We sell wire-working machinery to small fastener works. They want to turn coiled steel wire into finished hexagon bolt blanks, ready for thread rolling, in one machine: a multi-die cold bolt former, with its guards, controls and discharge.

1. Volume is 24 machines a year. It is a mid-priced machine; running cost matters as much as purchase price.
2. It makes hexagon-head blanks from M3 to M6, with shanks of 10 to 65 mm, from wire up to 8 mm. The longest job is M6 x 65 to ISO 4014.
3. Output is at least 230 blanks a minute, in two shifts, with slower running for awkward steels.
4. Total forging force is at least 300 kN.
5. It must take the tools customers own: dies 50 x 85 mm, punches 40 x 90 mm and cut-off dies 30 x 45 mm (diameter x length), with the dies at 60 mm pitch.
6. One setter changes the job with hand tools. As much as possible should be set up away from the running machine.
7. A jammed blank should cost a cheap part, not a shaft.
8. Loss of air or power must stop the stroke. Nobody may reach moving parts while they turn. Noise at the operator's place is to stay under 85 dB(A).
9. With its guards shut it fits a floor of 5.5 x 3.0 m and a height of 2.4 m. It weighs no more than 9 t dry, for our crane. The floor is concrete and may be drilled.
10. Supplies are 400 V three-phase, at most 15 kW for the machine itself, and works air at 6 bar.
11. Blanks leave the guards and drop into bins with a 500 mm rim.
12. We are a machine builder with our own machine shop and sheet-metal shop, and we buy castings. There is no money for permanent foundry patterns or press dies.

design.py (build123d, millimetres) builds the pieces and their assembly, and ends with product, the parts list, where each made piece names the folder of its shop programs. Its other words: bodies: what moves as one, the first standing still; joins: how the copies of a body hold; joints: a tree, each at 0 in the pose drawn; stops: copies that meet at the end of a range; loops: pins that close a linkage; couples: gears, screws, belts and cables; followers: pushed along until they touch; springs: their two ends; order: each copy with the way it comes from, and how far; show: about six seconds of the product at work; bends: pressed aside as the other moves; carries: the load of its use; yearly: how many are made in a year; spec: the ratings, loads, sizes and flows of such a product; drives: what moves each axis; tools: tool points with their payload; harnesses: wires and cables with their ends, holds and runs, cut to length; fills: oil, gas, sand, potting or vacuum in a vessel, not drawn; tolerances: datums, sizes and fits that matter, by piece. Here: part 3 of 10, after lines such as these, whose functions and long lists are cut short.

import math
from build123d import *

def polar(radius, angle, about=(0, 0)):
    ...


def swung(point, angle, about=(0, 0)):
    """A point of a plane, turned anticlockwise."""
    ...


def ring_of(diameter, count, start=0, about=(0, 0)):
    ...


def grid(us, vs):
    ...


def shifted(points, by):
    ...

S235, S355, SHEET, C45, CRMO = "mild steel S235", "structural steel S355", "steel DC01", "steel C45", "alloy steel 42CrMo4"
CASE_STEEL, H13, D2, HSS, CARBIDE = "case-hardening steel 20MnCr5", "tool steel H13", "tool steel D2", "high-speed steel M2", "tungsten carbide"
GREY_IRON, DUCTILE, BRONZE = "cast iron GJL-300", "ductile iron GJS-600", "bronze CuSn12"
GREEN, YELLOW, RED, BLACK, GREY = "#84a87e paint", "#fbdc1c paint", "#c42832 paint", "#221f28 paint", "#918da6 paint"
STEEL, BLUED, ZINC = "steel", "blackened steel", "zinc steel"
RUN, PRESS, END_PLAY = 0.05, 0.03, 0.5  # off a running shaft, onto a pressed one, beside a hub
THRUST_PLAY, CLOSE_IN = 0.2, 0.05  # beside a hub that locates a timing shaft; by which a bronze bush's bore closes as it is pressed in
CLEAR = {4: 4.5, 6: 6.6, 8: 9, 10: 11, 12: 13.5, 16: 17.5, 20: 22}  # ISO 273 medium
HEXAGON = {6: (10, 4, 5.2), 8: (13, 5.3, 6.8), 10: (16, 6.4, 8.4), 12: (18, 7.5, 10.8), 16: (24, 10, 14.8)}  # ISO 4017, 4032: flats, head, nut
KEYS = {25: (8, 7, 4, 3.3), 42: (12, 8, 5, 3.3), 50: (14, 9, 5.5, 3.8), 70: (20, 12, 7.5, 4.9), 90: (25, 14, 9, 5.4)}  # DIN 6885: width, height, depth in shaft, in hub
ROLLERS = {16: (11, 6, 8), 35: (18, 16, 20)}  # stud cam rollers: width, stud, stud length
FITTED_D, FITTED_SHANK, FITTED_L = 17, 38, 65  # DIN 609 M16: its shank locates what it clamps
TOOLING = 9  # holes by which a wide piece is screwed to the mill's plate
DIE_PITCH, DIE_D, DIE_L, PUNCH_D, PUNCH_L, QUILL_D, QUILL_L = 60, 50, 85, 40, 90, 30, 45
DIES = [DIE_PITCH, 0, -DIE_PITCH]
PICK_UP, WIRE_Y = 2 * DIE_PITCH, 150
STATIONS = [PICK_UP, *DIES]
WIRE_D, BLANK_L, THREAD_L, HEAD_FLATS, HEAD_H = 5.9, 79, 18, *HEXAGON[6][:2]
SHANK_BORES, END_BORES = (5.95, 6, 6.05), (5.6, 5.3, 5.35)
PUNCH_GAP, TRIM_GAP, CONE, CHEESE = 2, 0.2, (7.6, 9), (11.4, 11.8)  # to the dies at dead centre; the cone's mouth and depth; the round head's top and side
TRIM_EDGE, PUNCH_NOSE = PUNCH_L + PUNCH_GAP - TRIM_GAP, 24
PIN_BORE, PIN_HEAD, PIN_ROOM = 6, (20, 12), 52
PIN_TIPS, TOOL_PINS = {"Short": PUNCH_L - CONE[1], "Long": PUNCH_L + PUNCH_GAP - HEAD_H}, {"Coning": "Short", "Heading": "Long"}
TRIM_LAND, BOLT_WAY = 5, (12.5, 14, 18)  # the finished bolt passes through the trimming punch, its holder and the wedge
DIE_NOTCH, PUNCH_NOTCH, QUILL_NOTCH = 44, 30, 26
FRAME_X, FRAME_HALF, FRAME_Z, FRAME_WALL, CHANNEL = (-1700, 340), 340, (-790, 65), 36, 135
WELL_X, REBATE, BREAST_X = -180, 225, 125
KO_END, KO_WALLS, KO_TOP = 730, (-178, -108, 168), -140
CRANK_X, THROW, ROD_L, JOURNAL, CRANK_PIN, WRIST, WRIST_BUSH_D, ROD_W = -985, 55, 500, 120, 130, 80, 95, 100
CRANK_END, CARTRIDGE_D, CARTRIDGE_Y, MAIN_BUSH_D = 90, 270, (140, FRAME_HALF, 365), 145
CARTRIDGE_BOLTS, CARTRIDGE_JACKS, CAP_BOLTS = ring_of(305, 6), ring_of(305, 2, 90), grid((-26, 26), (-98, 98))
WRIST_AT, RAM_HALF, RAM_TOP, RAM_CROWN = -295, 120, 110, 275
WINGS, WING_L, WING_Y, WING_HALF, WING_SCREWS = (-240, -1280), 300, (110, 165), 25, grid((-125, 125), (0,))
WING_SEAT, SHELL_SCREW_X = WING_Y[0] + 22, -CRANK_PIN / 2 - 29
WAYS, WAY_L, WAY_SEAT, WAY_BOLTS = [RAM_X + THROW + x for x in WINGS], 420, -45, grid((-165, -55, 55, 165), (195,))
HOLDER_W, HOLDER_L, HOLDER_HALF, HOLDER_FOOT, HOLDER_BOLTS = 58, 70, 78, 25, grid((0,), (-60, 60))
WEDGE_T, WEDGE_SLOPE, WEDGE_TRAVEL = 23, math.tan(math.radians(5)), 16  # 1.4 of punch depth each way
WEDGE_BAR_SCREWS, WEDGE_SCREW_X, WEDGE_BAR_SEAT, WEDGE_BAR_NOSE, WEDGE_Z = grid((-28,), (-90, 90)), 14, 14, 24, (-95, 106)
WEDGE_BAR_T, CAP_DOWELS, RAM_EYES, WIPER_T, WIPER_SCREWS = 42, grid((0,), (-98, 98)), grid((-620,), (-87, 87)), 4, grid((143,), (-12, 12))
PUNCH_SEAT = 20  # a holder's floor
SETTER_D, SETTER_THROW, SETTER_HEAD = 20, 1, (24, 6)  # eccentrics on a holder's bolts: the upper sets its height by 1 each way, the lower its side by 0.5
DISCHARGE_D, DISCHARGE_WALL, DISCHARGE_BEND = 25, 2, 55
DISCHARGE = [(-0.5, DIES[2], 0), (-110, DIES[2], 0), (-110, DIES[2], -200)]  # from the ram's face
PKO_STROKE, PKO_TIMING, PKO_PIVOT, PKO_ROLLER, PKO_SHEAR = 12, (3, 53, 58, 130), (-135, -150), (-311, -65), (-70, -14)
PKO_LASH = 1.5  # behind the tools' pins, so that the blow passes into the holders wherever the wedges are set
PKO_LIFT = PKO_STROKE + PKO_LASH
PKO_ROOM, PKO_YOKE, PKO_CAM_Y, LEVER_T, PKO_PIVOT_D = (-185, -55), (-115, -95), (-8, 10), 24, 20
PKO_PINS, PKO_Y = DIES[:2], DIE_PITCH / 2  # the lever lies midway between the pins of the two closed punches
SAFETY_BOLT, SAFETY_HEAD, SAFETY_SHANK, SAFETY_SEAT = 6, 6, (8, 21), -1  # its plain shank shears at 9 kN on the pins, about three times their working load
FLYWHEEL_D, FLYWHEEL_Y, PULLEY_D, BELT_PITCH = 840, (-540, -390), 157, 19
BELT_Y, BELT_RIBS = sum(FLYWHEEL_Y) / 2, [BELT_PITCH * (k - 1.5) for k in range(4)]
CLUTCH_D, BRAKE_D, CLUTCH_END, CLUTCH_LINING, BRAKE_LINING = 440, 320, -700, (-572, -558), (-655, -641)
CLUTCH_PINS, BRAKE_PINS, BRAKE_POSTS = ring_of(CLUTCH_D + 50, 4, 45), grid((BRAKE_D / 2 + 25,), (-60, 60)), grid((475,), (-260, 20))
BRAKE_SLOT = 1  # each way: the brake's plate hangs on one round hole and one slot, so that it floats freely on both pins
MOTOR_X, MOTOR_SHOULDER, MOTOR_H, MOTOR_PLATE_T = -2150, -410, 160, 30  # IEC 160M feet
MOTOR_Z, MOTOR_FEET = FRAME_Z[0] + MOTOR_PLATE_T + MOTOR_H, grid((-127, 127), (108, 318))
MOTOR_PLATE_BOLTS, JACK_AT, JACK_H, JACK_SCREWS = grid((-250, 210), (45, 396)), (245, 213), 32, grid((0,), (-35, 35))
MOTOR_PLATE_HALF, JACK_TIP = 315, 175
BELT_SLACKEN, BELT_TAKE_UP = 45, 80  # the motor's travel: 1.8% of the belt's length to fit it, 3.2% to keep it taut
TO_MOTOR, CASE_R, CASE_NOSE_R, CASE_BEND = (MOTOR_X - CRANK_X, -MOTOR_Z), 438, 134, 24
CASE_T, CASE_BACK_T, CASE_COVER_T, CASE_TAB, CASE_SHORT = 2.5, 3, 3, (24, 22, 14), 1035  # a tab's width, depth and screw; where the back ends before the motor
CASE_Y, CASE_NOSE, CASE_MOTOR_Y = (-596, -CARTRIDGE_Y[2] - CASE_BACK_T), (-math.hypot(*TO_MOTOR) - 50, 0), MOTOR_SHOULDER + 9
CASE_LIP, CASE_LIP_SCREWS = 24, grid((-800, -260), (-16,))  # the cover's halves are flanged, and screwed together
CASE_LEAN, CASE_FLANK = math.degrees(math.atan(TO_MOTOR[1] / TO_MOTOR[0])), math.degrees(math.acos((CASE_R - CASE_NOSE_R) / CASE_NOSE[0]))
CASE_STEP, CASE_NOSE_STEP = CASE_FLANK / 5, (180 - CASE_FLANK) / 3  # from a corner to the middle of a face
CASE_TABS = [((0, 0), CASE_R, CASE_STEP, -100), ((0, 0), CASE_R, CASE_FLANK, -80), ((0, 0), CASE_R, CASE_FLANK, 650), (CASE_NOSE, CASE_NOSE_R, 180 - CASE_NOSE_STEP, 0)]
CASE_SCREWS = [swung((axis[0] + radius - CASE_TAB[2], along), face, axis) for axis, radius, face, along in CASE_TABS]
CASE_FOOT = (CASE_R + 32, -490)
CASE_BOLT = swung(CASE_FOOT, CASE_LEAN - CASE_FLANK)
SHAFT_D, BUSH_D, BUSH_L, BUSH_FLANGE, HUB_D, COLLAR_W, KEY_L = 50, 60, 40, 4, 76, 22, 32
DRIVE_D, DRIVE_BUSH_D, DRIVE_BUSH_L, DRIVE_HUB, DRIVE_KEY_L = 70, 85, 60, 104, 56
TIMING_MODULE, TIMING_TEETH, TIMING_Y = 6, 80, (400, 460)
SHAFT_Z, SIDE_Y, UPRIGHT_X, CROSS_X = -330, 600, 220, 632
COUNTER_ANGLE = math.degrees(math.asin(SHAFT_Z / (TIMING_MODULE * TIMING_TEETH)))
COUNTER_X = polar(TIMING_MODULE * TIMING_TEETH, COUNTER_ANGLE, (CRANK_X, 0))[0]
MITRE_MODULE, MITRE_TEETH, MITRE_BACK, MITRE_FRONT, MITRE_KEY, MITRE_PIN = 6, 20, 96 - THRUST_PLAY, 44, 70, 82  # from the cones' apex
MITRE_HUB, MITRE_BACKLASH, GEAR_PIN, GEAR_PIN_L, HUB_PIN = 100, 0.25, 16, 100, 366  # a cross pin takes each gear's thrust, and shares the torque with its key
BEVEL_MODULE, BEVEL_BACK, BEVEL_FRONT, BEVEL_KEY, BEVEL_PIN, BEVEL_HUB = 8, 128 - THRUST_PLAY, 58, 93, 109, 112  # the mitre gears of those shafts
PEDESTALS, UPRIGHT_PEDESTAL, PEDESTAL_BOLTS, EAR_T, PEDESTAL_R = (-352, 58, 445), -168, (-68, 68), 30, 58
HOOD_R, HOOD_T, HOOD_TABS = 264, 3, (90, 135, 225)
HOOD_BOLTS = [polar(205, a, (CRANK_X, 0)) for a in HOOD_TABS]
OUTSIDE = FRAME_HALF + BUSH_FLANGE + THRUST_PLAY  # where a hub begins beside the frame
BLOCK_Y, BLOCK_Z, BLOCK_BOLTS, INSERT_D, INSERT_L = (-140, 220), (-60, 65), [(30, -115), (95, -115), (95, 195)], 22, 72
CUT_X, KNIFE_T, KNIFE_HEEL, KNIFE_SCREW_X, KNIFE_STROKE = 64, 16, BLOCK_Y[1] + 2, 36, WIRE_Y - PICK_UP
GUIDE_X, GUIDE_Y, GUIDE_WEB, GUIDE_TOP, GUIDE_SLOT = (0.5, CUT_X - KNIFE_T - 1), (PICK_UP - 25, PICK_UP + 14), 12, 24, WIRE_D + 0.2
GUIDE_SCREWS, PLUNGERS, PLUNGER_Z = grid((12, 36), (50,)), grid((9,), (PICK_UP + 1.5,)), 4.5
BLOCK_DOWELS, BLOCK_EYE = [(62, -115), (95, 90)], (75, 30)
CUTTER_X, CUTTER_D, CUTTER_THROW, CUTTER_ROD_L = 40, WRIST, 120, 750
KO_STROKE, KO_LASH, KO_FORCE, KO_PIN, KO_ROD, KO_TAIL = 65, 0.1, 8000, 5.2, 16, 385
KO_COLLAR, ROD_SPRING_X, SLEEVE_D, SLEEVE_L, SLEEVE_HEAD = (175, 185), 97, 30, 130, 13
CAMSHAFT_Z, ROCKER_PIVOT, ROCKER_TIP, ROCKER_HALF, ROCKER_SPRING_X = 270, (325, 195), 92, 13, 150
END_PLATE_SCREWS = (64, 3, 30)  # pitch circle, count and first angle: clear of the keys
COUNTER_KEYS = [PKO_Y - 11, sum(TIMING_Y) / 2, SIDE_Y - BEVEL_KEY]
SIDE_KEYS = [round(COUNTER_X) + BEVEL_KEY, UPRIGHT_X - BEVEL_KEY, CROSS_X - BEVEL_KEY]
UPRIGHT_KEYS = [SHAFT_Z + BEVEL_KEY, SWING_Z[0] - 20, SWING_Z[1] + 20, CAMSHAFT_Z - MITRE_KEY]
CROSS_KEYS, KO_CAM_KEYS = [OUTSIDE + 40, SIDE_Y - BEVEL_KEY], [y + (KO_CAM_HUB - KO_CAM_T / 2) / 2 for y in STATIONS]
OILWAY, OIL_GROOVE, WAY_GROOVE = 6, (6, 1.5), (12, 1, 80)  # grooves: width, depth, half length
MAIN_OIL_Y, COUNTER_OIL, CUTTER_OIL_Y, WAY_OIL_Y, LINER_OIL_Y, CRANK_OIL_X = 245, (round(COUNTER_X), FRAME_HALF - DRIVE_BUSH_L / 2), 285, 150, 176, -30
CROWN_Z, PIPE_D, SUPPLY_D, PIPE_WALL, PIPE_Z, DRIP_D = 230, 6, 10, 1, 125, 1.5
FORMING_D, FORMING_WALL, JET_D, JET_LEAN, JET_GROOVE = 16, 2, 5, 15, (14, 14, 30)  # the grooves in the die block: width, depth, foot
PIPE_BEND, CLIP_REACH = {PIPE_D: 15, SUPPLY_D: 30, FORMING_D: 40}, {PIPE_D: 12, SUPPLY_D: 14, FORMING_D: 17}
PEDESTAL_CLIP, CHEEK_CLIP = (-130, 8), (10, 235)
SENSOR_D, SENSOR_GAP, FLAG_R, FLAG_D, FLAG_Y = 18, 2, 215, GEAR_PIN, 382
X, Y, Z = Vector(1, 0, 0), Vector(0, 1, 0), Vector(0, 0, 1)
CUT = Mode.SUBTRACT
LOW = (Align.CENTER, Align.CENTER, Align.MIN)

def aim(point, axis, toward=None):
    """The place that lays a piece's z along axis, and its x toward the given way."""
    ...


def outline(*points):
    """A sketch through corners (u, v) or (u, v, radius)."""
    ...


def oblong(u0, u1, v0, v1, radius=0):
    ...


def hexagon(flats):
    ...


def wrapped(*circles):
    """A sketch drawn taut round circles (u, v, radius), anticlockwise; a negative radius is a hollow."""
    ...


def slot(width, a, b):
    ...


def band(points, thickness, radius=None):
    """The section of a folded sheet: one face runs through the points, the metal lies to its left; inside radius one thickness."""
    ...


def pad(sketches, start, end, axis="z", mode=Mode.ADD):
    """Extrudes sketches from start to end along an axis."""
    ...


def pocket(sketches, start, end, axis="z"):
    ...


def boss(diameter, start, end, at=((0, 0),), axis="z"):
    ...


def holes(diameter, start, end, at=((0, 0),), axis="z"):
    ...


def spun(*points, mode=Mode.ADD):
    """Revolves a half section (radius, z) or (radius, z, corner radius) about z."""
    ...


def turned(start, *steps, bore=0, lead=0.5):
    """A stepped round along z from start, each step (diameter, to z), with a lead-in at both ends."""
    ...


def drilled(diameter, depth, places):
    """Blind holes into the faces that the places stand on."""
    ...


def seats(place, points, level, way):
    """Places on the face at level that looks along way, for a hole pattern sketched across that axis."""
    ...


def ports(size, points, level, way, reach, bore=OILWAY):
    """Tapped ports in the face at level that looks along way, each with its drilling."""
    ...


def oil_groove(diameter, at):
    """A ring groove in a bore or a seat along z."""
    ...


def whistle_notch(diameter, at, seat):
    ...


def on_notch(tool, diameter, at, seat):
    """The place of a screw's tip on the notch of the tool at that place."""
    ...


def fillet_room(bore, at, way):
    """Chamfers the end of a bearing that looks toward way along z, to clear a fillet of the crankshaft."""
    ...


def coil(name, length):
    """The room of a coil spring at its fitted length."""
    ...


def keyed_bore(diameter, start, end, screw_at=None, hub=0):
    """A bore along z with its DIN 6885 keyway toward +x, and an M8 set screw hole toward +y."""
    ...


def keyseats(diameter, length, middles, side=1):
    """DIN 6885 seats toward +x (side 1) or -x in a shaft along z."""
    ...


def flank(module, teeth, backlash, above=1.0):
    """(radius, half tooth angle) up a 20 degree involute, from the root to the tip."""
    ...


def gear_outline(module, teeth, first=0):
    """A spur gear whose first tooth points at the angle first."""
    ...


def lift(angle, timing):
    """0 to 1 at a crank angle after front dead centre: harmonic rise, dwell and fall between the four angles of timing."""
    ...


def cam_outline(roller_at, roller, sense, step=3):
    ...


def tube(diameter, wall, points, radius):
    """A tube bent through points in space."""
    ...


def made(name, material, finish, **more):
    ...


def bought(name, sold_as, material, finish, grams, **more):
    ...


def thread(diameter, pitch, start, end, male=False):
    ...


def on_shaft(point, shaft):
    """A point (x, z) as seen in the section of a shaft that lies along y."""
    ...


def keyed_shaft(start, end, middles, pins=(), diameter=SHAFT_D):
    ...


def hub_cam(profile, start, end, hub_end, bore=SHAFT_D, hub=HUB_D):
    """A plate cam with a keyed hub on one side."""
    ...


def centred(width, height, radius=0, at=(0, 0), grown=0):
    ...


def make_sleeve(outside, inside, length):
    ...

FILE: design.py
@made("Rod shell", BRONZE, "bronze")
def make_rod_shell():
    with BuildPart() as shell:
        turned(-ROD_W / 2, (CRANK_PIN + 20 + PRESS, ROD_W / 2), bore=CRANK_PIN, lead=0)
        for way in (-1, 1):
            fillet_room(CRANK_PIN, way * ROD_W / 2, way)
        oil_groove(CRANK_PIN, 0)
        holes(8.2, 0, CRANK_PIN, axis="x")
        split(bisect_by=Plane.YZ)
    return shell.part


def oil_feed(outside, bore, at):
    """Grooves round a bush's seat and bore, and the hole between them."""
    oil_groove(outside, at)
    oil_groove(bore, at)
    holes(4, 0, outside, [(0, at)], "y")


def oiled_bush(outside, bore, length):
    with BuildPart() as bush:
        turned(0, (outside + 2 * PRESS, length), bore=bore + CLOSE_IN, lead=1)
        oil_feed(outside, bore, length / 2)
    return bush.part


@made("Wrist bush", BRONZE, "bronze")
def make_wrist_bush():  # a second one guides the cutter bar
    return oiled_bush(WRIST_BUSH_D, WRIST, ROD_W)


@made("Wrist pin", CASE_STEEL, STEEL)
def make_wrist_pin():
    with BuildPart() as pin:
        turned(0.2 - WING_Y[0], (WRIST - RUN, WING_Y[0] - 0.2), lead=2)
    return pin.part


@made("Ram", DUCTILE, RED, threads=[thread(16, 2, (*p, RAM_CROWN), (*p, RAM_CROWN - 28)) for p in RAM_EYES])
def make_ram():
    with BuildPart() as ram:
        pad(outline((0, -RAM_TOP), (0, RAM_TOP), (-220, RAM_TOP, 60), (-470, RAM_CROWN, 80), (-1130, RAM_CROWN, 80), (-1430, 90, 20), (-1430, -70), (-1130, -70), (-1130, 100, 60), (-1030, 195, 60),
                    (-560, 195, 60), (-400, 70, 60), (-400, -RAM_TOP)), -RAM_HALF, RAM_HALF, "y")
        x, z = PKO_PIVOT
        pad(outline((x + 45, -RAM_TOP), (x - 45, -RAM_TOP), (x - 25, z - 28, 20), (x + 25, z - 28, 20)), -RAM_HALF, RAM_HALF, "y")
        pocket([oblong(*PKO_ROOM, -82, 82, 5), oblong(-700, WRIST_AT + 80, -ROD_W / 2 - 3, ROD_W / 2 + 3, 8), oblong(-1100, -800, -70, 70, 25), oblong(-1390, -1170, -65, 65, 25)], -200, RAM_CROWN)
        for side in (-1, 1):
            pocket([oblong(x - WING_L / 2 - 10, x + WING_L / 2 + 10, -WING_HALF, WING_HALF, 10) for x in WINGS], *sorted((side * WING_Y[0], side * RAM_HALF)), "y")
            holes(12, *sorted((side * (WING_Y[0] - 24), side * WING_Y[0])), [p for x in WINGS for p in shifted(WING_SCREWS, (x, 0))], "y")
        holes(WRIST, -RAM_HALF, RAM_HALF, [(WRIST_AT, 0)], "y")
        holes(PKO_PIVOT_D, -RAM_HALF, RAM_HALF, [PKO_PIVOT], "y")
        holes(8, PKO_ROOM[1], 0, grid(PKO_PINS, (0,)), "x")
        holes(DISCHARGE_D + 0.5, PKO_ROOM[1], 0, [(DIES[2], 0)], "x")
        holes(12, -RAM_HALF, DIES[2], [(PKO_ROOM[1] / 2, 0)], "y")
        holes(12, -32, 0, [p for y in DIES for p in shifted(HOLDER_BOLTS, (y, 0))], "x")
        holes(10, RAM_TOP - 26, RAM_TOP, WEDGE_BAR_SCREWS)
        holes(8, z - 28, z, [(x, 100)])
        holes(16, RAM_CROWN - 36, RAM_CROWN, RAM_EYES)  # for two lifting eyes
    return ram.part


@made("Slide plate", CASE_STEEL, STEEL)
def make_slide_plate():
    with BuildPart() as plate:
        pad(oblong(-WING_L / 2, WING_L / 2, -WING_HALF, WING_HALF), *WING_Y, "y")
        holes(CLEAR[12], *WING_Y, WING_SCREWS, "y")
        holes(20, WING_SEAT, WING_Y[1], WING_SCREWS, "y")
        drilled(4, 10, seats(Pos(), WIPER_SCREWS, WING_L / 2, X) + seats(Pos(), WIPER_SCREWS, -WING_L / 2, -X))
    return plate.part


@bought("Way wiper", "moulded way wiper 43 x 50, NBR 90 Shore, lips on three sides", "rubber NBR", "black rubber", 10)
def make_way_wiper():
    with BuildPart() as wiper:
        pad(oblong(RAM_HALF + 2, WING_Y[1] - 1, 1 - WING_HALF, WING_HALF - 1), 0, WIPER_T, "x")
        pad(oblong(RAM_HALF + 2, WING_Y[1] + 0.3, -WING_HALF - 0.3, WING_HALF + 0.3), WIPER_T - 2, WIPER_T, "x")
        holes(CLEAR[4], 0, WIPER_T, WIPER_SCREWS, "x")
    return wiper.part


def way_groove(at, branch_to=None):
    """An oil groove that the slide plate covers over its whole stroke."""
    width, _, half = WAY_GROOVE
    return [slot(width, (-half, at), (half, at))] + ([slot(width, (0, at), (0, branch_to))] if branch_to else [])


@made("Way liner", BRONZE, "bronze")
def make_way_liner():
    side, high = WING_Y[1] + RUN, WING_HALF + RUN
    with BuildPart() as liner:
        pad(outline((CHANNEL, WAY_SEAT), (REBATE, WAY_SEAT), (REBATE, high), (side, high), (side, -high), (CHANNEL, -high)), -WAY_L / 2, WAY_L / 2, "x")
        holes(CLEAR[16], WAY_SEAT, high, WAY_BOLTS)
        pocket(way_groove(WAY_OIL_Y, side - 6.5), -high - WAY_GROOVE[1], -high)
        pocket(way_groove(0), side, side + WAY_GROOVE[1], "y")
        holes(OILWAY, -high, high, [(0, LINER_OIL_Y)])
        holes(4, side, LINER_OIL_Y, grid((0,), (0, 4 - WING_HALF)), "y")
    return liner.part


@made("Keeper", GREY_IRON, STEEL)
def make_keeper():
    with BuildPart() as keeper:
        pad(oblong(-WAY_L / 2, WAY_L / 2, RAM_HALF + 3, REBATE - 1), WING_HALF + RUN, FRAME_Z[1])
        holes(CLEAR[16], 0, FRAME_Z[1], WAY_BOLTS)
        pocket(way_groove(WAY_OIL_Y, LINER_OIL_Y), WING_HALF, WING_HALF + WAY_GROOVE[1])
        ports("G1/8", [(0, WAY_OIL_Y)], FRAME_Z[1], Z, FRAME_Z[1])
    return keeper.part


@made("Punch wedge", CRMO, STEEL)
def make_punch_wedge():
    low, high = WEDGE_Z
    with BuildPart() as wedge:
        pad(outline((0, low), (WEDGE_T + low * WEDGE_SLOPE, low), (WEDGE_T + high * WEDGE_SLOPE, high), (0, high)), -HOLDER_W / 2, HOLDER_W / 2, "y")
        slots = [(CLEAR[12], z) for _, z in HOLDER_BOLTS] + [(BOLT_WAY[2], 0)]
        pocket([slot(width, (0, z - WEDGE_TRAVEL), (0, z + WEDGE_TRAVEL)) for width, z in slots], 0, 2 * WEDGE_T, "x")
        holes(12, HOLDER_BOLTS[1][1], high, [(WEDGE_SCREW_X, 0)])
    return wedge.part


@made("Wedge bar", C45, STEEL)
def make_wedge_bar():
    with BuildPart() as bar:
        pad(oblong(-45, 28, -105, 105, 4), 0, WEDGE_BAR_T)
        pocket(oblong(-0.5, 28, -105, 105), 0, WEDGE_BAR_NOSE)  # room for the lock nuts of the wedge screws
        holes(CLEAR[12], 0, WEDGE_BAR_T, grid((WEDGE_SCREW_X,), DIES))
        holes(CLEAR[10], 0, WEDGE_BAR_T, WEDGE_BAR_SCREWS)
        holes(18, WEDGE_BAR_SEAT, WEDGE_BAR_T, WEDGE_BAR_SCREWS)
    return bar.part


def punch_clamp(holder):
    return on_notch(holder * aim((PUNCH_SEAT, 0, 0), X), PUNCH_D, PUNCH_NOTCH, -1)


@made("Punch holder", CRMO, BLUED)
def make_punch_holder():
    half, foot, ((_, low), (_, high)) = HOLDER_HALF, HOLDER_FOOT, HOLDER_BOLTS
    with BuildPart() as holder:
        pad(outline((-half * WEDGE_SLOPE, -half), (foot, -half), (foot, -34, 11), (HOLDER_L, -34), (HOLDER_L, 34), (foot, 34, 11), (foot, half), (half * WEDGE_SLOPE, half)), -HOLDER_W / 2, HOLDER_W / 2, "y")
        holes(PUNCH_D, PUNCH_SEAT, HOLDER_L, axis="x")
        holes(BOLT_WAY[1], -10, PUNCH_SEAT, axis="x")  # for the punch pin, or the finished bolt
        holes(SETTER_D, -10, foot, [(SETTER_THROW, high)], "x")
        pocket(slot(SETTER_D, (0, low - 2 * SETTER_THROW), (0, low + 2 * SETTER_THROW)), -10, foot, "x")
        drilled(12, 30, [punch_clamp(Pos()) * Pos(0, 0, 25)])
    return holder.part


@made("Holder eccentric", CRMO, BLUED)
def make_holder_eccentric():
    flats, head = SETTER_HEAD
    with BuildPart() as eccentric:
        turned(-17, (SETTER_D - 0.03, 0), lead=0)
        pad(hexagon(flats), 0, head)
        holes(12.2, -17, head, [(-SETTER_THROW, 0)])
    return eccentric.part


def punch(*face):
    """A punch along z, with the room for its pin and spring; face is the half section of its end, from the pin's bore outward."""
    body, room = PUNCH_D / 2 - 0.01, PIN_HEAD[0] / 2 + 0.25
    with BuildPart() as tool:
        spun((room, 0), (PUNCH_D / 2 - 1, 0), (body, 1), (body, PIN_ROOM), (PUNCH_NOSE / 2, PIN_ROOM + 8), *face[::-1], (PIN_BORE / 2, PIN_ROOM), (room, PIN_ROOM))
        whistle_notch(PUNCH_D, PUNCH_NOTCH, -1)
    return tool.part


@made("Coning punch", HSS, STEEL)
def make_coning_punch():
    return punch((PIN_BORE / 2, PIN_TIPS["Short"]), (CONE[0] / 2, PUNCH_L), (PUNCH_NOSE / 2, PUNCH_L))


@made("Heading punch", HSS, STEEL)
def make_heading_punch():
    return punch((PIN_BORE / 2, PIN_TIPS["Long"]), (CHEESE[0] / 2, PIN_TIPS["Long"]), (CHEESE[1] / 2, PUNCH_L), (PUNCH_NOSE / 2, PUNCH_L))


@made("Trimming punch", HSS, STEEL)
def make_trimming_punch():
    """It is hollow right through. Its nose is bevelled behind a narrow land, to leave room for the trimmed ring."""
    body, bore, land = PUNCH_D / 2 - 0.01, BOLT_WAY[0] / 2, TRIM_EDGE - TRIM_LAND
    with BuildPart() as tool:
        spun((bore, 0), (PUNCH_D / 2 - 1, 0), (body, 1), (body, PIN_ROOM), (PUNCH_NOSE / 2, PIN_ROOM + 8), (PUNCH_NOSE / 2, TRIM_EDGE - HEAD_H), (HEAD_FLATS / 2 + 1.2, TRIM_EDGE),
             (0, TRIM_EDGE), (0, land), (bore, land))
        whistle_notch(PUNCH_D, PUNCH_NOTCH, -1)
        pocket(hexagon(HEAD_FLATS), land, TRIM_EDGE)  # the head of an ISO 4014 M6 bolt
    return tool.part


@made("Discharge tube", S235, STEEL)
def make_discharge_tube():
    with BuildPart() as bend:
        tube(DISCHARGE_D, DISCHARGE_WALL, DISCHARGE, DISCHARGE_BEND)
    return bend.part


def make_tool_pin(kind):
    """It closes its punch's hollow; under the blow its head stands on the holder's floor."""
    with BuildPart() as pin:
        turned(0, PIN_HEAD, (10, PIN_ROOM - PKO_STROKE - 2), (PIN_BORE - RUN, PIN_TIPS[kind]), lead=0.2)
    return pin.part


@made("Punch pin", HSS, STEEL)
def make_punch_pin():  # stays in the ram, and pushes the pin of the tool
    with BuildPart() as pin:
        turned(PKO_YOKE[0] + 1, (6 + PRESS, PKO_YOKE[1]), (8 - RUN, WEDGE_T + PUNCH_SEAT - PKO_LASH), lead=0.3)
    return pin.part


@made("Punch pin yoke", CRMO, BLUED)
def make_punch_pin_yoke():
    with BuildPart() as yoke:
        pad(centred(DIE_PITCH + 30, 30, 4, (PKO_Y, 0)), *PKO_YOKE, "x")
        holes(6, *PKO_YOKE, grid(PKO_PINS, (0,)), "x")
    return yoke.part


@made("Punch pin spring", "spring steel", BLUED)
def make_punch_pin_spring():
    return coil("Punch pin spring", PKO_ROOM[1] - PKO_YOKE[1])


@made("Punch knockout lever", CRMO, BLUED)
def make_punch_knockout_lever():
    with BuildPart() as lever:
        pad(wrapped((0, 0, 28), (45, 105, -30), (0, -PKO_PIVOT[1], 20 - RUN), (-42, 34, -14), (*PKO_SHEAR, 16)), -LEVER_T / 2, LEVER_T / 2, "y")
        pocket(oblong(PKO_SHEAR[0] - 20, PKO_SHEAR[0] + 14, -50, 50), -LEVER_T, SAFETY_SEAT, "y")
        holes(PKO_PIVOT_D + 6, -LEVER_T, LEVER_T, axis="y")
        holes(SAFETY_SHANK[0], -LEVER_T, LEVER_T, [PKO_SHEAR], "y")
    return lever.part


@made("Punch knockout arm", CRMO, BLUED)
def make_punch_knockout_arm():
    with BuildPart() as arm:
        pad(wrapped((0, 0, 28), (*PKO_ROLLER, 16)), 0, LEVER_T, "y")
        holes(PKO_PIVOT_D + 6, 0, LEVER_T, axis="y")
        holes(SAFETY_BOLT, 0, LEVER_T, [PKO_SHEAR], "y")
        holes(SAFETY_SHANK[0], 0, SAFETY_SEAT + SAFETY_SHANK[1] - LEVER_T / 2 + 1, [PKO_SHEAR], "y")  # the safety bolt shears here
        holes(ROLLERS[35][1], 0, LEVER_T, [PKO_ROLLER], "y")
    return arm.part


@made("Safety bolt", C45, STEEL, threads=[thread(SAFETY_BOLT, 1, -SAFETY_SHANK[1] - 13, -SAFETY_SHANK[1] - 2, True)])
def make_safety_bolt():
    diameter, length = SAFETY_SHANK
    with BuildPart() as bolt:
        turned(-length - 13, (SAFETY_BOLT, -length - 2), (4.6, -length), (diameter - 0.03, 1))
        pad(hexagon(HEXAGON[8][0]), 0, SAFETY_HEAD)
    return bolt.part


@bought("Clamp collar 20", "clamp collar 20 x 38 x 14", C45, BLUED, 85)
def make_clamp_collar(bore):
    return make_sleeve(bore + 18, bore - RUN, 14)


def ram_face(angle):
    """Where the ram's face stands at a crank angle."""
    x, z = polar(THROW, angle)
    return CRANK_X + x + math.sqrt(ROD_L ** 2 - z ** 2) - WRIST_AT


def punch_cam_roller(angle):
    x, z = swung(PKO_ROLLER, math.degrees(math.asin(PKO_LIFT * lift(angle, PKO_TIMING) / PKO_PIVOT[1])))
    return on_shaft((ram_face(angle) + PKO_PIVOT[0] + x, PKO_PIVOT[1] + z), (COUNTER_X, SHAFT_Z))


@made("Punch knockout cam", CASE_STEEL, STEEL)
def make_punch_knockout_cam():
    return hub_cam(cam_outline(punch_cam_roller, 35, -1), *PKO_CAM_Y, -32, DRIVE_D, DRIVE_HUB)


# ---- Flywheel, clutch and motor
def belt_grooves(diameter):
    """Four SPB grooves of 38 degrees."""
    r = diameter / 2
    for z in BELT_RIBS:
        spun((r, z - 8.5), (r, z + 8.5), (r - 16, z + 3), (r - 16, z - 3), mode=CUT)

@made("Flywheel", GREY_IRON, RED, threads=[thread(16, 2, (x, y, -75), (x, y, -45)) for x, y in CLUTCH_PINS])
def make_flywheel():
    half, rim, seat = (FLYWHEEL_Y[1] - FLYWHEEL_Y[0]) / 2, FLYWHEEL_D / 2, (150 - PRESS) / 2
    with BuildPart() as wheel:
        spun((70, 24 - half), (seat, 24 - half), (seat, -half), (268, -half), (278, -25, 15), (338, -25, 15), (348, -half), (rim, -half, 4), (rim, half, 4), (348, half), (338, 15, 15),
             (120, 15, 15), (110, half), (seat, half), (seat, half - 24), (70, half - 24))  # seats 150 N7 of two bearings 6020
        belt_grooves(FLYWHEEL_D)
        holes(16, -half, 36 - half, CLUTCH_PINS)
        holes(32, -half, half, ring_of(616, 4))  # for a sling and the barring rod
    return wheel.part


@bought("Flywheel bearing inner", "BEARING 6020", "bearing steel 100Cr6", STEEL, 400)
def make_flywheel_bearing_inner():
    return make_sleeve(116, 100, 24)


@bought("Flywheel bearing outer", "BEARING 6020", "bearing steel 100Cr6", STEEL, 850)
def make_flywheel_bearing_outer():
    return make_sleeve(150, 116.4, 24)


@made("Flywheel spacer", C45, STEEL)
def make_flywheel_spacer():
    return make_sleeve(114, 100.2, FLYWHEEL_Y[1] - FLYWHEEL_Y[0] - 48)


@made("Clutch pin", CRMO, STEEL, threads=[thread(16, 2, -26, -4, True)])
def make_clutch_pin():
    with BuildPart() as pin:
        turned(-26, (16, -4), (13, 0), (36, 16), (25 - 2 * RUN, 34), lead=1)
        pocket([oblong(15, 20, -20, 20), oblong(-20, -15, -20, 20)], 4, 16)
    return pin.part


# The forging force, 1 mm before dead centre, takes 3800 N m, and the friction of the bearings 1700 more.
CLUTCH = "air clutch with spring-set brake, discs 440 / 320, 6300 / 1500 N m at 5.5 bar, bore 90"


@bought("Clutch hub", CLUTCH, "cast iron", "dark grey paint", 91000)
def make_clutch_hub():  # drawn engaged, with the lined disc that slides on the flywheel's pins
    with BuildPart() as hub:
        turned(CLUTCH_END, (240, CLUTCH_END + 18), (BRAKE_D, BRAKE_LINING[0] - 0.6), (200, BRAKE_LINING[1] + 0.6), (BRAKE_D, CLUTCH_LINING[0] - 32),
               (CLUTCH_D, CLUTCH_LINING[0]), (CLUTCH_D + 100, CLUTCH_LINING[1]), (CLUTCH_D, FLYWHEEL_Y[0] - 3), (114, FLYWHEEL_Y[0]), lead=1)
        holes(25, *CLUTCH_LINING, CLUTCH_PINS)
        keyed_bore(CRANK_END, CLUTCH_END, FLYWHEEL_Y[0])
        width, _, _, depth = KEYS[CRANK_END]
        pocket(oblong(-CRANK_END / 2 - depth, 0, -width / 2, width / 2), CLUTCH_END, FLYWHEEL_Y[0])
    return hub.part


@bought("Brake lining", CLUTCH, "steel and friction lining", BLUED, 4500)
def make_brake_lining():
    with BuildPart() as lining:
        pad(wrapped((0, 0, BRAKE_D / 2), *[(*p, 24) for p in BRAKE_PINS]), *BRAKE_LINING)
        holes(210, *BRAKE_LINING)
        holes(20, *BRAKE_LINING, BRAKE_PINS[:1])
        pocket(slot(20, *shifted(grid((0,), (-BRAKE_SLOT, BRAKE_SLOT)), BRAKE_PINS[1])), *BRAKE_LINING)
    return lining.part


@made("Crank end plate", C45, BLUED)
def make_crank_end_plate():
    with BuildPart() as plate:
        turned(-12, (120, 0), bore=40)
        holes(CLEAR[10], -12, 0, ring_of(*END_PLATE_SCREWS))
    return plate.part


@bought("Air union rotor", "rotary air union G1/2 with hose nipple, 10 bar, 1500 rpm", "steel C45", STEEL, 200, threads=[thread(20.96, 1.814, -14, 0, True)])
def make_air_union_rotor():
    with BuildPart() as rotor:
        turned(-14, (20.96, 0), (32, 30), (20, 52), (28, 60), bore=12)
    return rotor.part


@bought("Air union body", "rotary air union G1/2 with hose nipple, 10 bar, 1500 rpm", "aluminium", "aluminium", 350)
def make_air_union_body():
    with BuildPart() as body:
        turned(30.2, (52, 80), (30, 96), bore=12, lead=2)
        holes(20.1, 30, 52)
        holes(28.2, 51.9, 60.1)
        holes(20.96, 80, 96)  # G1/2 port
        hose_nipple("Air union body")
    return body.part


@made("Brake post", C45, BLUED, threads=[thread(24, 3, -36, -6, True)])
def make_brake_post():
    length = -BRAKE_LINING[1] - FRAME_HALF - 17
    with BuildPart() as post:
        turned(-36, (24, -6), (19.6, 0), (60, length), lead=1.5)
        holes(16, length - 42, length)
        pocket([oblong(25, 35, -30, 30), oblong(-35, -25, -30, 30)], length - 25, length)
    return post.part


@made("Brake arm", S355, RED)
def make_brake_arm():
    with BuildPart() as arm:
        pad(wrapped((*BRAKE_POSTS[0], 35), (*BRAKE_POSTS[1], 35), (*BRAKE_PINS[1], 20), (*BRAKE_PINS[0], 20)), 0, 16, "y")
        holes(CLEAR[16], 0, 16, BRAKE_POSTS, "y")
        holes(16, 0, 16, BRAKE_PINS, "y")
    return arm.part


MAIN_MOTOR = "inverter-duty induction motor IEC 160M B3, 11 kW, 1460 rpm, 400 V, 21.5 A"


def finned(root, tip, count, fin):
    """The section of a motor's ribbed case."""
    return outline(*[swung(p, 360 * k / count) for k in range(count) for p in ((root / 2, -fin), (tip / 2, -fin / 2), (tip / 2, fin / 2), (root / 2, fin))])


MOTOR_ENTRY = aim((-102, 168, 210), -X)


def cable_entry(place, diameter):
    """The gland of a terminal box, whose mouth is at the place."""
    extrude(place * hexagon(diameter + 14), -21)
    drilled(diameter, 20, [place])


@bought("Main motor", MAIN_MOTOR, "cast iron", GREY, 108700)
def make_main_motor():
    with BuildPart() as motor:
        boss(126, 1, 16, axis="y")
        boss(296, 16, 80, axis="y")
        pad(finned(276, 312, 28, 5), 80, 380, "y")
        boss(314, 380, 505, axis="y")
        fillet(motor.edges().group_by(Axis.Y)[-1], 16)
        pad([outline((s * 147, -MOTOR_H), (s * 147, 20 - MOTOR_H), (s * 107, 20 - MOTOR_H), (s * 107, -70), (s * 82, -70), (s * 82, -MOTOR_H)) for s in (-1, 1)], 86, 340, "y")
        pad(oblong(-82, 82, 85, 250, 10), 120, 255)  # terminal box
        cable_entry(MOTOR_ENTRY, 14)
        holes(14.5, -MOTOR_H, 20 - MOTOR_H, MOTOR_FEET)
        pocket([slot(34, (x, y), (1.4 * x, y)) for x, y in MOTOR_FEET], 20 - MOTOR_H, -75)
        holes(42.2, 0, 470, axis="y")
    return motor.part


@bought("Main motor shaft", MAIN_MOTOR, "steel C45", STEEL, 6300)
def make_main_motor_shaft():
    with BuildPart() as shaft:
        boss(42, -110, 469.8, axis="y")
        pad(oblong(-6, 6, -105, -5), 0, 24)
    return shaft.part


@made("Motor pulley", GREY_IRON, BLUED)
def make_motor_pulley():
    with BuildPart() as pulley:
        turned(-42, (PULLEY_D, 42), (84, 53), lead=1)
        belt_grooves(PULLEY_D)
        keyed_bore(42, -42, 53, BELT_RIBS[2], PULLEY_D)
    return pulley.part


@bought("Main belt", "banded V-belt 4 x SPB, 4250 long", "rubber", "black rubber", 4300, flexible=True)
def make_main_belt():
    rim = FLYWHEEL_D / 2
    away = -Vector(*TO_MOTOR).normalized()
    ribs = [p for z in BELT_RIBS for p in ((rim + 0.5, z - 8.67), (rim - 11, z - 4.72), (rim - 11, z + 4.72), (rim + 0.5, z + 8.67))]
    with BuildPart() as belt:
        section = outline(*ribs, (rim + 3, ribs[-1][1]), (rim + 3, ribs[0][1]))
        sweep(Plane((0, 0, 0), x_dir=away, z_dir=away.cross(Z)) * section, wrapped((0, 0, rim), (*TO_MOTOR, PULLEY_D / 2)).outer_wire())
    return belt.part


@made("Motor plate", S235, RED)
def make_motor_plate():
    with BuildPart() as plate:
        pad(oblong(-MOTOR_PLATE_HALF, MOTOR_PLATE_HALF, 16, 426, 15), 0, MOTOR_PLATE_T)
        pocket(oblong(JACK_TIP, 2 * MOTOR_PLATE_HALF, JACK_AT[1] - 70, JACK_AT[1] + 70, 15), 0, MOTOR_PLATE_T)
        holes(12, 0, MOTOR_PLATE_T, MOTOR_FEET)
        holes(TOOLING, 0, MOTOR_PLATE_T, grid((-200, 200), (105, 321)))
        pocket([slot(18, (x - BELT_SLACKEN, y), (x + BELT_TAKE_UP, y)) for x, y in MOTOR_PLATE_BOLTS], 0, MOTOR_PLATE_T)
    return plate.part


@made("Jack block", C45, BLUED, threads=[thread(12, 1.75, (15, 0, JACK_H / 2), (-15, 0, JACK_H / 2))])
def make_jack_block():
    with BuildPart() as block:
        Box(30, 100, JACK_H, align=LOW)
        holes(CLEAR[12], 0, JACK_H, JACK_SCREWS)
        holes(20, JACK_H - 10, JACK_H, JACK_SCREWS)
        holes(12, -15, 15, [(0, JACK_H / 2)], "x")
    return block.part


def case_corners():
    """The corners of the flywheel guard, anticlockwise: round the wheel, round the pulley, and round its back."""
    wheel = [polar(CASE_R / math.cos(math.radians(CASE_STEP)), 2 * k * CASE_STEP) for k in range(-2, 3)]
    nose = [polar(CASE_NOSE_R / math.cos(math.radians(CASE_NOSE_STEP)), 180 + 2 * k * CASE_NOSE_STEP, CASE_NOSE) for k in range(-1, 2)]
    return wheel, nose, [swung((CASE_R, -CASE_SHORT), -CASE_FLANK), *wheel, swung((CASE_R, CASE_SHORT), CASE_FLANK)]


@made("Flywheel guard back", SHEET, GREEN)
def make_flywheel_guard_back():
    faces, (reach, along), sole = (CASE_Y[1], -CARTRIDGE_Y[2]), CASE_FOOT, -FRAME_HALF - CASE_BACK_T
    (_, nose, short), t, motor = case_corners(), CASE_BACK_T, CASE_MOTOR_Y
    (u, v), (x, y) = short[-1], swung((CASE_R, CASE_SHORT + 12), CASE_FLANK)
    joggle = band([(u - 20, motor), (u - t, motor), (u - t, CASE_Y[1]), (u + 10, CASE_Y[1])], t)  # out to the motor's end shield
    foot = band([(CASE_R - 10, CASE_Y[1]), (CASE_R + 12, CASE_Y[1]), (CASE_R + 12, sole), (reach + 14, sole)], CASE_BACK_T)
    with BuildPart() as back:
        for points, level in ((short, CASE_Y[1]), ([(x, y), *nose, (x, -y)], motor)):
            first, *corners, last = (swung(p, CASE_LEAN) for p in points)
            pad(outline(first, *[(*p, CASE_BEND + CASE_T) for p in corners], last), level, level + t)
        extrude(Rot(0, 0, CASE_LEAN) * (Plane.XZ * joggle), v - 6, both=True)
        pocket(slot(132, *shifted([(-BELT_TAKE_UP, 0), (BELT_SLACKEN, 0)], TO_MOTOR)), motor, motor + t)  # the motor's bearing boss slides in it
        extrude(Rot(0, 0, CASE_LEAN - CASE_FLANK) * Pos(0, along, 0) * (Plane.XZ * foot), 25, both=True)
        holes(200, *faces)
        holes(CLEAR[16], *faces, CARTRIDGE_BOLTS[::2])
        holes(28, *faces, CARTRIDGE_BOLTS[1::2])
        holes(DRIVE_HUB, *faces, [on_shaft((COUNTER_X, SHAFT_Z), (CRANK_X, 0))])
        holes(10, sole, -FRAME_HALF, [CASE_BOLT])
    return back.part


@made("Flywheel guard rim", SHEET, GREEN)
def make_flywheel_guard_rim():
    (front, back), (width, depth, screw), motor = CASE_Y, CASE_TAB, CASE_MOTOR_Y
    wheel, nose, short = case_corners()
    seam = [swung((CASE_R, CASE_SHORT + 90 + gap), CASE_FLANK) for gap in (1, 0)]
    tabs = [Pos(*axis, front) * Rot(0, 0, side * face) * Pos(radius, side * along, 0) for axis, radius, face, along in CASE_TABS for side in (-1, 1)]
    with BuildPart() as rim:
        pad(band([seam[0], *nose, *wheel, seam[1]], CASE_T, CASE_BEND), front + 3 * CASE_T, motor)
        pad(band(short, CASE_T, CASE_BEND), motor, back)
        extrude([tab * (Plane.XZ * band([(-depth, 0), (0, 0), (0, 4 * CASE_T)], CASE_T)) for tab in tabs], width / 2, both=True)
        drilled(6, CASE_T, [tab * Pos(-screw, 0, CASE_T) for tab in tabs])
    return rim.part


def guard_cover(screw_hole):
    """One half, stiffened by a flange along the split; the clutch's smooth rim passes between the two."""
    (wheel, nose, _), t, eye = case_corners(), CASE_COVER_T, CLUTCH_D / 2 + 3
    with BuildPart() as cover:
        pad(outline(*[(*p, CASE_BEND + CASE_T) for p in wheel + nose]), -t, 0)
        pocket(oblong(2 * CASE_NOSE[0], 2 * CASE_R, -2 * CASE_R, 2 * t), -t, 0)
        holes(2 * eye, -t, 0)
        for start, end in ((nose[1][0] + 6, -eye - 2), (eye + 2, wheel[2][0] - 6)):
            pad(band([(3 * t, 0), (0, 0), (0, -CASE_LIP)], t), start, end, "x")
        holes(7.5, -t, 0, CASE_SCREWS)
        holes(screw_hole, 0, t, CASE_LIP_SCREWS, "y")
    return cover.part


@made("Flywheel guard cover", SHEET, GREEN)
def make_flywheel_guard_cover():
    return guard_cover(6)


@made("Flywheel guard top cover", SHEET, GREEN)
def make_flywheel_guard_top_cover():
    half = guard_cover(CLEAR[6])
    with BuildPart() as cover:
        mirror(half, Plane.XZ)
    return cover.part


# ---- Timing shafts
def timing_gear(hub_from, hub, bore):
    with BuildPart() as gear:
        pad(gear_outline(TIMING_MODULE, TIMING_TEETH, 90 / TIMING_TEETH - COUNTER_ANGLE), *TIMING_Y)
        boss(hub, hub_from, TIMING_Y[0])
        holes(90, *TIMING_Y, ring_of(300, 6, 30))
        keyed_bore(bore, hub_from, TIMING_Y[1])
    return gear.part


@made("Crank gear", C45, STEEL)
def make_crank_gear():
    with BuildPart() as gear:
        add(timing_gear(CARTRIDGE_Y[2] + 20, 160, CRANK_END))
        holes(20, *TIMING_Y, [(-CUTTER_THROW, 0)])  # crank pin of the cut-off
        holes(FLAG_D, *TIMING_Y, [(-FLAG_R, 0)])  # flag of the rear dead centre
    return gear.part


@made("Countershaft gear", C45, STEEL)
def make_countershaft_gear():
    with BuildPart() as gear:
        add(timing_gear(OUTSIDE, DRIVE_HUB, DRIVE_D))
        holes(GEAR_PIN, -DRIVE_HUB, DRIVE_HUB, [(0, HUB_PIN)], "y")
    return gear.part


def mitre_gear(module, back, front, hub, bore, pin_at):
    pitch, lean = module * MITRE_TEETH / 2, math.sqrt(0.5)
    toe = 0.72  # the small end's share of the cone distance

    def heel(height, share=1):
        return (pitch + height * lean) * share, (height * lean - pitch) * share

    virtual = MITRE_TEETH / lean
    side = [polar(r, 180 / virtual - a, (-pitch / lean, 0)) for r, a in flank(module, virtual, MITRE_BACKLASH / 2, 1.15)]
    other = [(u, -v) for u, v in side]
    gap = Face(Wire([Edge.make_three_point_arc(*s[-3:]) for s in (side, other)] + [Edge.make_line(*e) for e in (side[:2], other[:2], (side[0], other[0]), (side[-1], other[-1]))]))
    sections = [Plane((pitch * f, 0, -pitch * f), x_dir=(lean, 0, lean), z_dir=(-lean, 0, lean)) * gap.transform_geometry(Matrix([[f, 0, 0, 0], [0, f, 0, 0], [0, 0, f, 0]])) for f in (toe - 0.08, 1.05)]
    cutter = Solid.make_loft([s.outer_wire() for s in sections], ruled=True)
    with BuildPart() as gear:
        tip, under = module, -2 * module
        spun((0, -back), (hub / 2, -back), (hub / 2, heel(under)[1]), heel(under), heel(tip), heel(tip, toe), (2 * pitch * toe - front, -front), (0, -front))
        with PolarLocations(0, MITRE_TEETH, 90 / MITRE_TEETH):
            add(cutter, mode=CUT)
        keyed_bore(bore, -back, -front)
        holes(GEAR_PIN, -hub, hub, [(0, -pin_at)], "y")
    return gear.part


@made("Mitre gear", CASE_STEEL, STEEL)
def make_mitre_gear():
    return mitre_gear(MITRE_MODULE, MITRE_BACK, MITRE_FRONT, MITRE_HUB, SHAFT_D, MITRE_PIN)


@made("Drive mitre gear", CASE_STEEL, STEEL)
def make_drive_mitre_gear():
    return mitre_gear(BEVEL_MODULE, BEVEL_BACK, BEVEL_FRONT, BEVEL_HUB, DRIVE_D, BEVEL_PIN)


@made("Countershaft", CRMO, STEEL)
def make_countershaft():
    return keyed_shaft(-OUTSIDE - COLLAR_W, SIDE_Y - BEVEL_FRONT, COUNTER_KEYS, (HUB_PIN, SIDE_Y - BEVEL_PIN), diameter=DRIVE_D)


@made("Side shaft", CRMO, STEEL)
def make_side_shaft():
    return keyed_shaft(round(COUNTER_X) + BEVEL_FRONT, CROSS_X - BEVEL_FRONT, SIDE_KEYS, (COUNTER_X + BEVEL_PIN, UPRIGHT_X - BEVEL_PIN, CROSS_X - BEVEL_PIN), diameter=DRIVE_D)


@made("Upright shaft", CRMO, STEEL)
def make_upright_shaft():
    with BuildPart() as shaft:
        turned(SHAFT_Z + BEVEL_FRONT, (DRIVE_D - RUN, UPRIGHT_PEDESTAL + DRIVE_BUSH_L / 2 + 4), (SHAFT_D - RUN, CAMSHAFT_Z - MITRE_FRONT), lead=1.5)
        keyseats(DRIVE_D, DRIVE_KEY_L, UPRIGHT_KEYS[:1])
        keyseats(SHAFT_D, KEY_L, UPRIGHT_KEYS[1:])
        holes(GEAR_PIN, -DRIVE_D, DRIVE_D, grid((0,), (SHAFT_Z + BEVEL_PIN, CAMSHAFT_Z - MITRE_PIN)), "y")
    return shaft.part


@made("Cross shaft", CRMO, STEEL)
def make_cross_shaft():
    return keyed_shaft(KO_WALLS[0] - 28, SIDE_Y - BEVEL_FRONT, KO_CAM_KEYS + CROSS_KEYS, (HUB_PIN, SIDE_Y - BEVEL_PIN), DRIVE_D)


def flanged_bush(outside, bore, length, flange):
    with BuildPart() as bush:
        turned(-length, (outside + 2 * PRESS, 0), (flange, BUSH_FLANGE), bore=bore + CLOSE_IN)
        oil_feed(outside, bore, -length / 2)
    return bush.part


@made("Shaft bush", BRONZE, "bronze")
def make_shaft_bush():
    return flanged_bush(BUSH_D, SHAFT_D, BUSH_L, 72)


@made("Drive bush", BRONZE, "bronze")
def make_drive_bush():
    return flanged_bush(DRIVE_BUSH_D, DRIVE_D, DRIVE_BUSH_L, 98)


@made("Shaft collar", C45, BLUED)
def make_shaft_collar():
    with BuildPart() as ring:
        turned(0, (96, COLLAR_W), bore=DRIVE_D)
        holes(8, 0, 96, [(0, COLLAR_W / 2)], "y")
    return ring.part


@made("Shaft pedestal", S355, RED)
def make_shaft_pedestal():
    foot, head, half = FRAME_HALF - SIDE_Y, PEDESTAL_R, DRIVE_BUSH_L / 2
    side = [(86, foot), (86, foot + EAR_T), (42, foot + EAR_T, 10.5), (42, -60, 20), (head, -34, 30), (head, head, 48)]
    with BuildPart() as pedestal:
        pad(outline(*side, *[(-p[0], *p[1:]) for p in side[::-1]]), -half, half)
        holes(DRIVE_BUSH_D, -half, half)
        holes(TOOLING, -half, half, grid((0,), (-75, -200)))
        holes(FITTED_D, foot, foot + EAR_T, grid(PEDESTAL_BOLTS, (0,)), "y")
        ports("M8x1", [(0, 0)], head, Y, head, 4)
        drilled(4, 12, seats(Pos(), shifted([PEDESTAL_CLIP], (0, -CLIP_REACH[PIPE_D])), -42, -X))
    return pedestal.part


@made("Gear hood", SHEET, RED)
def make_gear_hood():  # catches the oil that the crank gear throws off, and drops it into the base's tray
    corner = HOOD_R / math.cos(math.radians(22.5))
    with BuildPart() as hood:
        pad(band([polar(corner, 112.5 + 45 * k) for k in range(6)], HOOD_T), FRAME_HALF + 3 * HOOD_T, TIMING_Y[1] - 1)
        tab = band([(HOOD_R - 75, FRAME_HALF), (HOOD_R, FRAME_HALF), (HOOD_R, FRAME_HALF + 4 * HOOD_T)], HOOD_T)
        extrude([Rot(0, 0, -a) * (Plane.XZ * tab) for a in HOOD_TABS], 25, both=True)
        pocket(oblong(-35, 35, FRAME_HALF - 10, FLAG_Y + 22, 6), -HOOD_R, HOOD_T - HOOD_R, "x")  # for the dead centre sensor
        holes(CLEAR[8], FRAME_HALF, FRAME_HALF + HOOD_T, [on_shaft(p, (CRANK_X, 0)) for p in HOOD_BOLTS])
    return hood.part


# ---- Dies, cut-off and wire stop
DIE_CLAMPS = [*[on_notch(aim((0, y, 0), X), DIE_D, DIE_NOTCH, 1) for y in DIES], on_notch(aim((CUT_X, WIRE_Y, 0), X), QUILL_D, QUILL_NOTCH, 1)]


@made("Die block", CRMO, STEEL, threads=[thread(12, 1.75, (*BLOCK_EYE, BLOCK_Z[1]), (*BLOCK_EYE, BLOCK_Z[1] - 22))])
def make_die_block():
    near, far = BLOCK_Y
    with BuildPart() as block:
        pad(outline((0, near), (BREAST_X, near), (BREAST_X, far, 8), (CUT_X, far), (CUT_X, GUIDE_Y[0]), (0, GUIDE_Y[0])), *BLOCK_Z)
        holes(DIE_D, 0, DIE_L, grid(DIES, (0,)), "x")
        holes(KO_ROD + 1, DIE_L, BREAST_X, grid(STATIONS, (0,)), "x")
        holes(26, ROD_SPRING_X, BREAST_X, grid(STATIONS, (0,)), "x")
        width, depth, foot = JET_GROOVE
        pocket([slot(width, (y, foot + width / 2), (y, BLOCK_Z[1] + width)) for y in DIES], 0, depth, "x")
        holes(8, GUIDE_Y[0] - 20, GUIDE_Y[0], GUIDE_SCREWS, "y")
        holes(KO_ROD + 1, CUT_X, DIE_L, [(PICK_UP, 0)], "x")
        holes(QUILL_D, CUT_X, CUT_X + QUILL_L, [(WIRE_Y, 0)], "x")
        holes(10, CUT_X, BREAST_X, [(WIRE_Y, 0)], "x")
        drilled(12, 62, [clamp * Pos(0, 0, 58) for clamp in DIE_CLAMPS])
        holes(CLEAR[16], *BLOCK_Z, BLOCK_BOLTS)
        holes(26, BLOCK_Z[1] - 17, BLOCK_Z[1], BLOCK_BOLTS)
        holes(12, *BLOCK_Z, BLOCK_DOWELS)
        holes(CLEAR[12], BLOCK_Z[0] + 22, BLOCK_Z[1], BLOCK_DOWELS)  # the reamer's way, with the block bolted down
        holes(12, BLOCK_Z[1] - 28, BLOCK_Z[1], [BLOCK_EYE])  # for a lifting eye
    return block.part


def guide_block():
    near, far = GUIDE_Y
    with BuildPart() as block:
        pad(outline((near, BLOCK_Z[0]), (far, BLOCK_Z[0]), (far, GUIDE_TOP), (near + GUIDE_WEB, GUIDE_TOP, 8.5), (near + GUIDE_WEB, BLOCK_Z[1] - 4), (near, BLOCK_Z[1] - 4)), *GUIDE_X, "x")
        holes(10, 0, BLOCK_Z[1], PLUNGERS)
        holes(CLEAR[8], near, near + GUIDE_WEB, GUIDE_SCREWS, "y")
    return block.part


@made("Blank guide", D2, STEEL)
def make_blank_guide():  # the knife lays the blank into its slot, past a sprung ball that holds and brakes it until the fingers have it
    with BuildPart() as guide:
        add(guide_block())
        pocket(guide_slot(), *GUIDE_X, "x")
    return guide.part


def guide_slot():
    side = [(PICK_UP - GUIDE_SLOT / 2, GUIDE_SLOT / 2, 1), (GUIDE_Y[1] - 5, GUIDE_SLOT / 2, 0), (GUIDE_Y[1] + 1, GUIDE_SLOT / 2 + 2, 0)]
    return outline(*[(y, -z, r) for y, z, r in side], *side[::-1])


@bought("Ball plunger", "spring plunger M10 x 23 with ball 6, hexagon socket and locking patch, 24 to 45 N", C45, BLUED, 9, threads=[thread(10, 1.5, 0, 23, True)])
def make_ball_plunger():
    with BuildPart() as plunger:
        turned(0, (10, 23))
        with Locations((0, 0, 1)):
            Sphere(3)
        pocket(hexagon(5), 19, 23)
    return plunger.part


@made("Die case", H13, STEEL)
def make_die_case():
    with BuildPart() as case:
        turned(0, (DIE_D - 0.02, DIE_L), bore=5.3, lead=1)
        holes(INSERT_D, 0, INSERT_L)
        whistle_notch(DIE_D, DIE_NOTCH, 1)
    return case.part


def die_insert(die, end_l, *beyond):
    """Its bore holds the whole shank, and narrows at 15 degrees a side for the last end_l before the pin."""
    shank, end, neck = SHANK_BORES[die] / 2, END_BORES[die] / 2, KO_STROKE - end_l
    with BuildPart() as insert:
        spun((INSERT_D / 2 + 0.04, INSERT_L), (INSERT_D / 2 + 0.04, 0), (shank + 0.4, 0), (shank, 0.4), (shank, neck - (shank - end) / math.tan(math.radians(15))), (end, neck),
             *(beyond or [(end, INSERT_L)]))
    return insert.part


@made("Reducing insert", CARBIDE, "dark grey")
def make_reducing_insert():
    return die_insert(0, THREAD_L - 2, (END_BORES[0] / 2, KO_STROKE - 0.6), (END_BORES[1] / 2, KO_STROKE), (END_BORES[1] / 2, INSERT_L))


@made("Extruding insert", CARBIDE, "dark grey")
def make_extruding_insert():
    return die_insert(1, THREAD_L)


@made("Trimming insert", CARBIDE, "dark grey")
def make_trimming_insert():
    return die_insert(2, THREAD_L - 1)


@made("Cut-off die", HSS, STEEL)
def make_cut_off_die():
    with BuildPart() as quill:
        turned(0, (QUILL_D - 0.02, QUILL_L), bore=WIRE_D + 0.1)
        spun((0, 26), (WIRE_D / 2, 26), (5, QUILL_L), (0, QUILL_L), mode=CUT)  # bevel behind the edge
        whistle_notch(QUILL_D, QUILL_NOTCH, 1)
    return quill.part
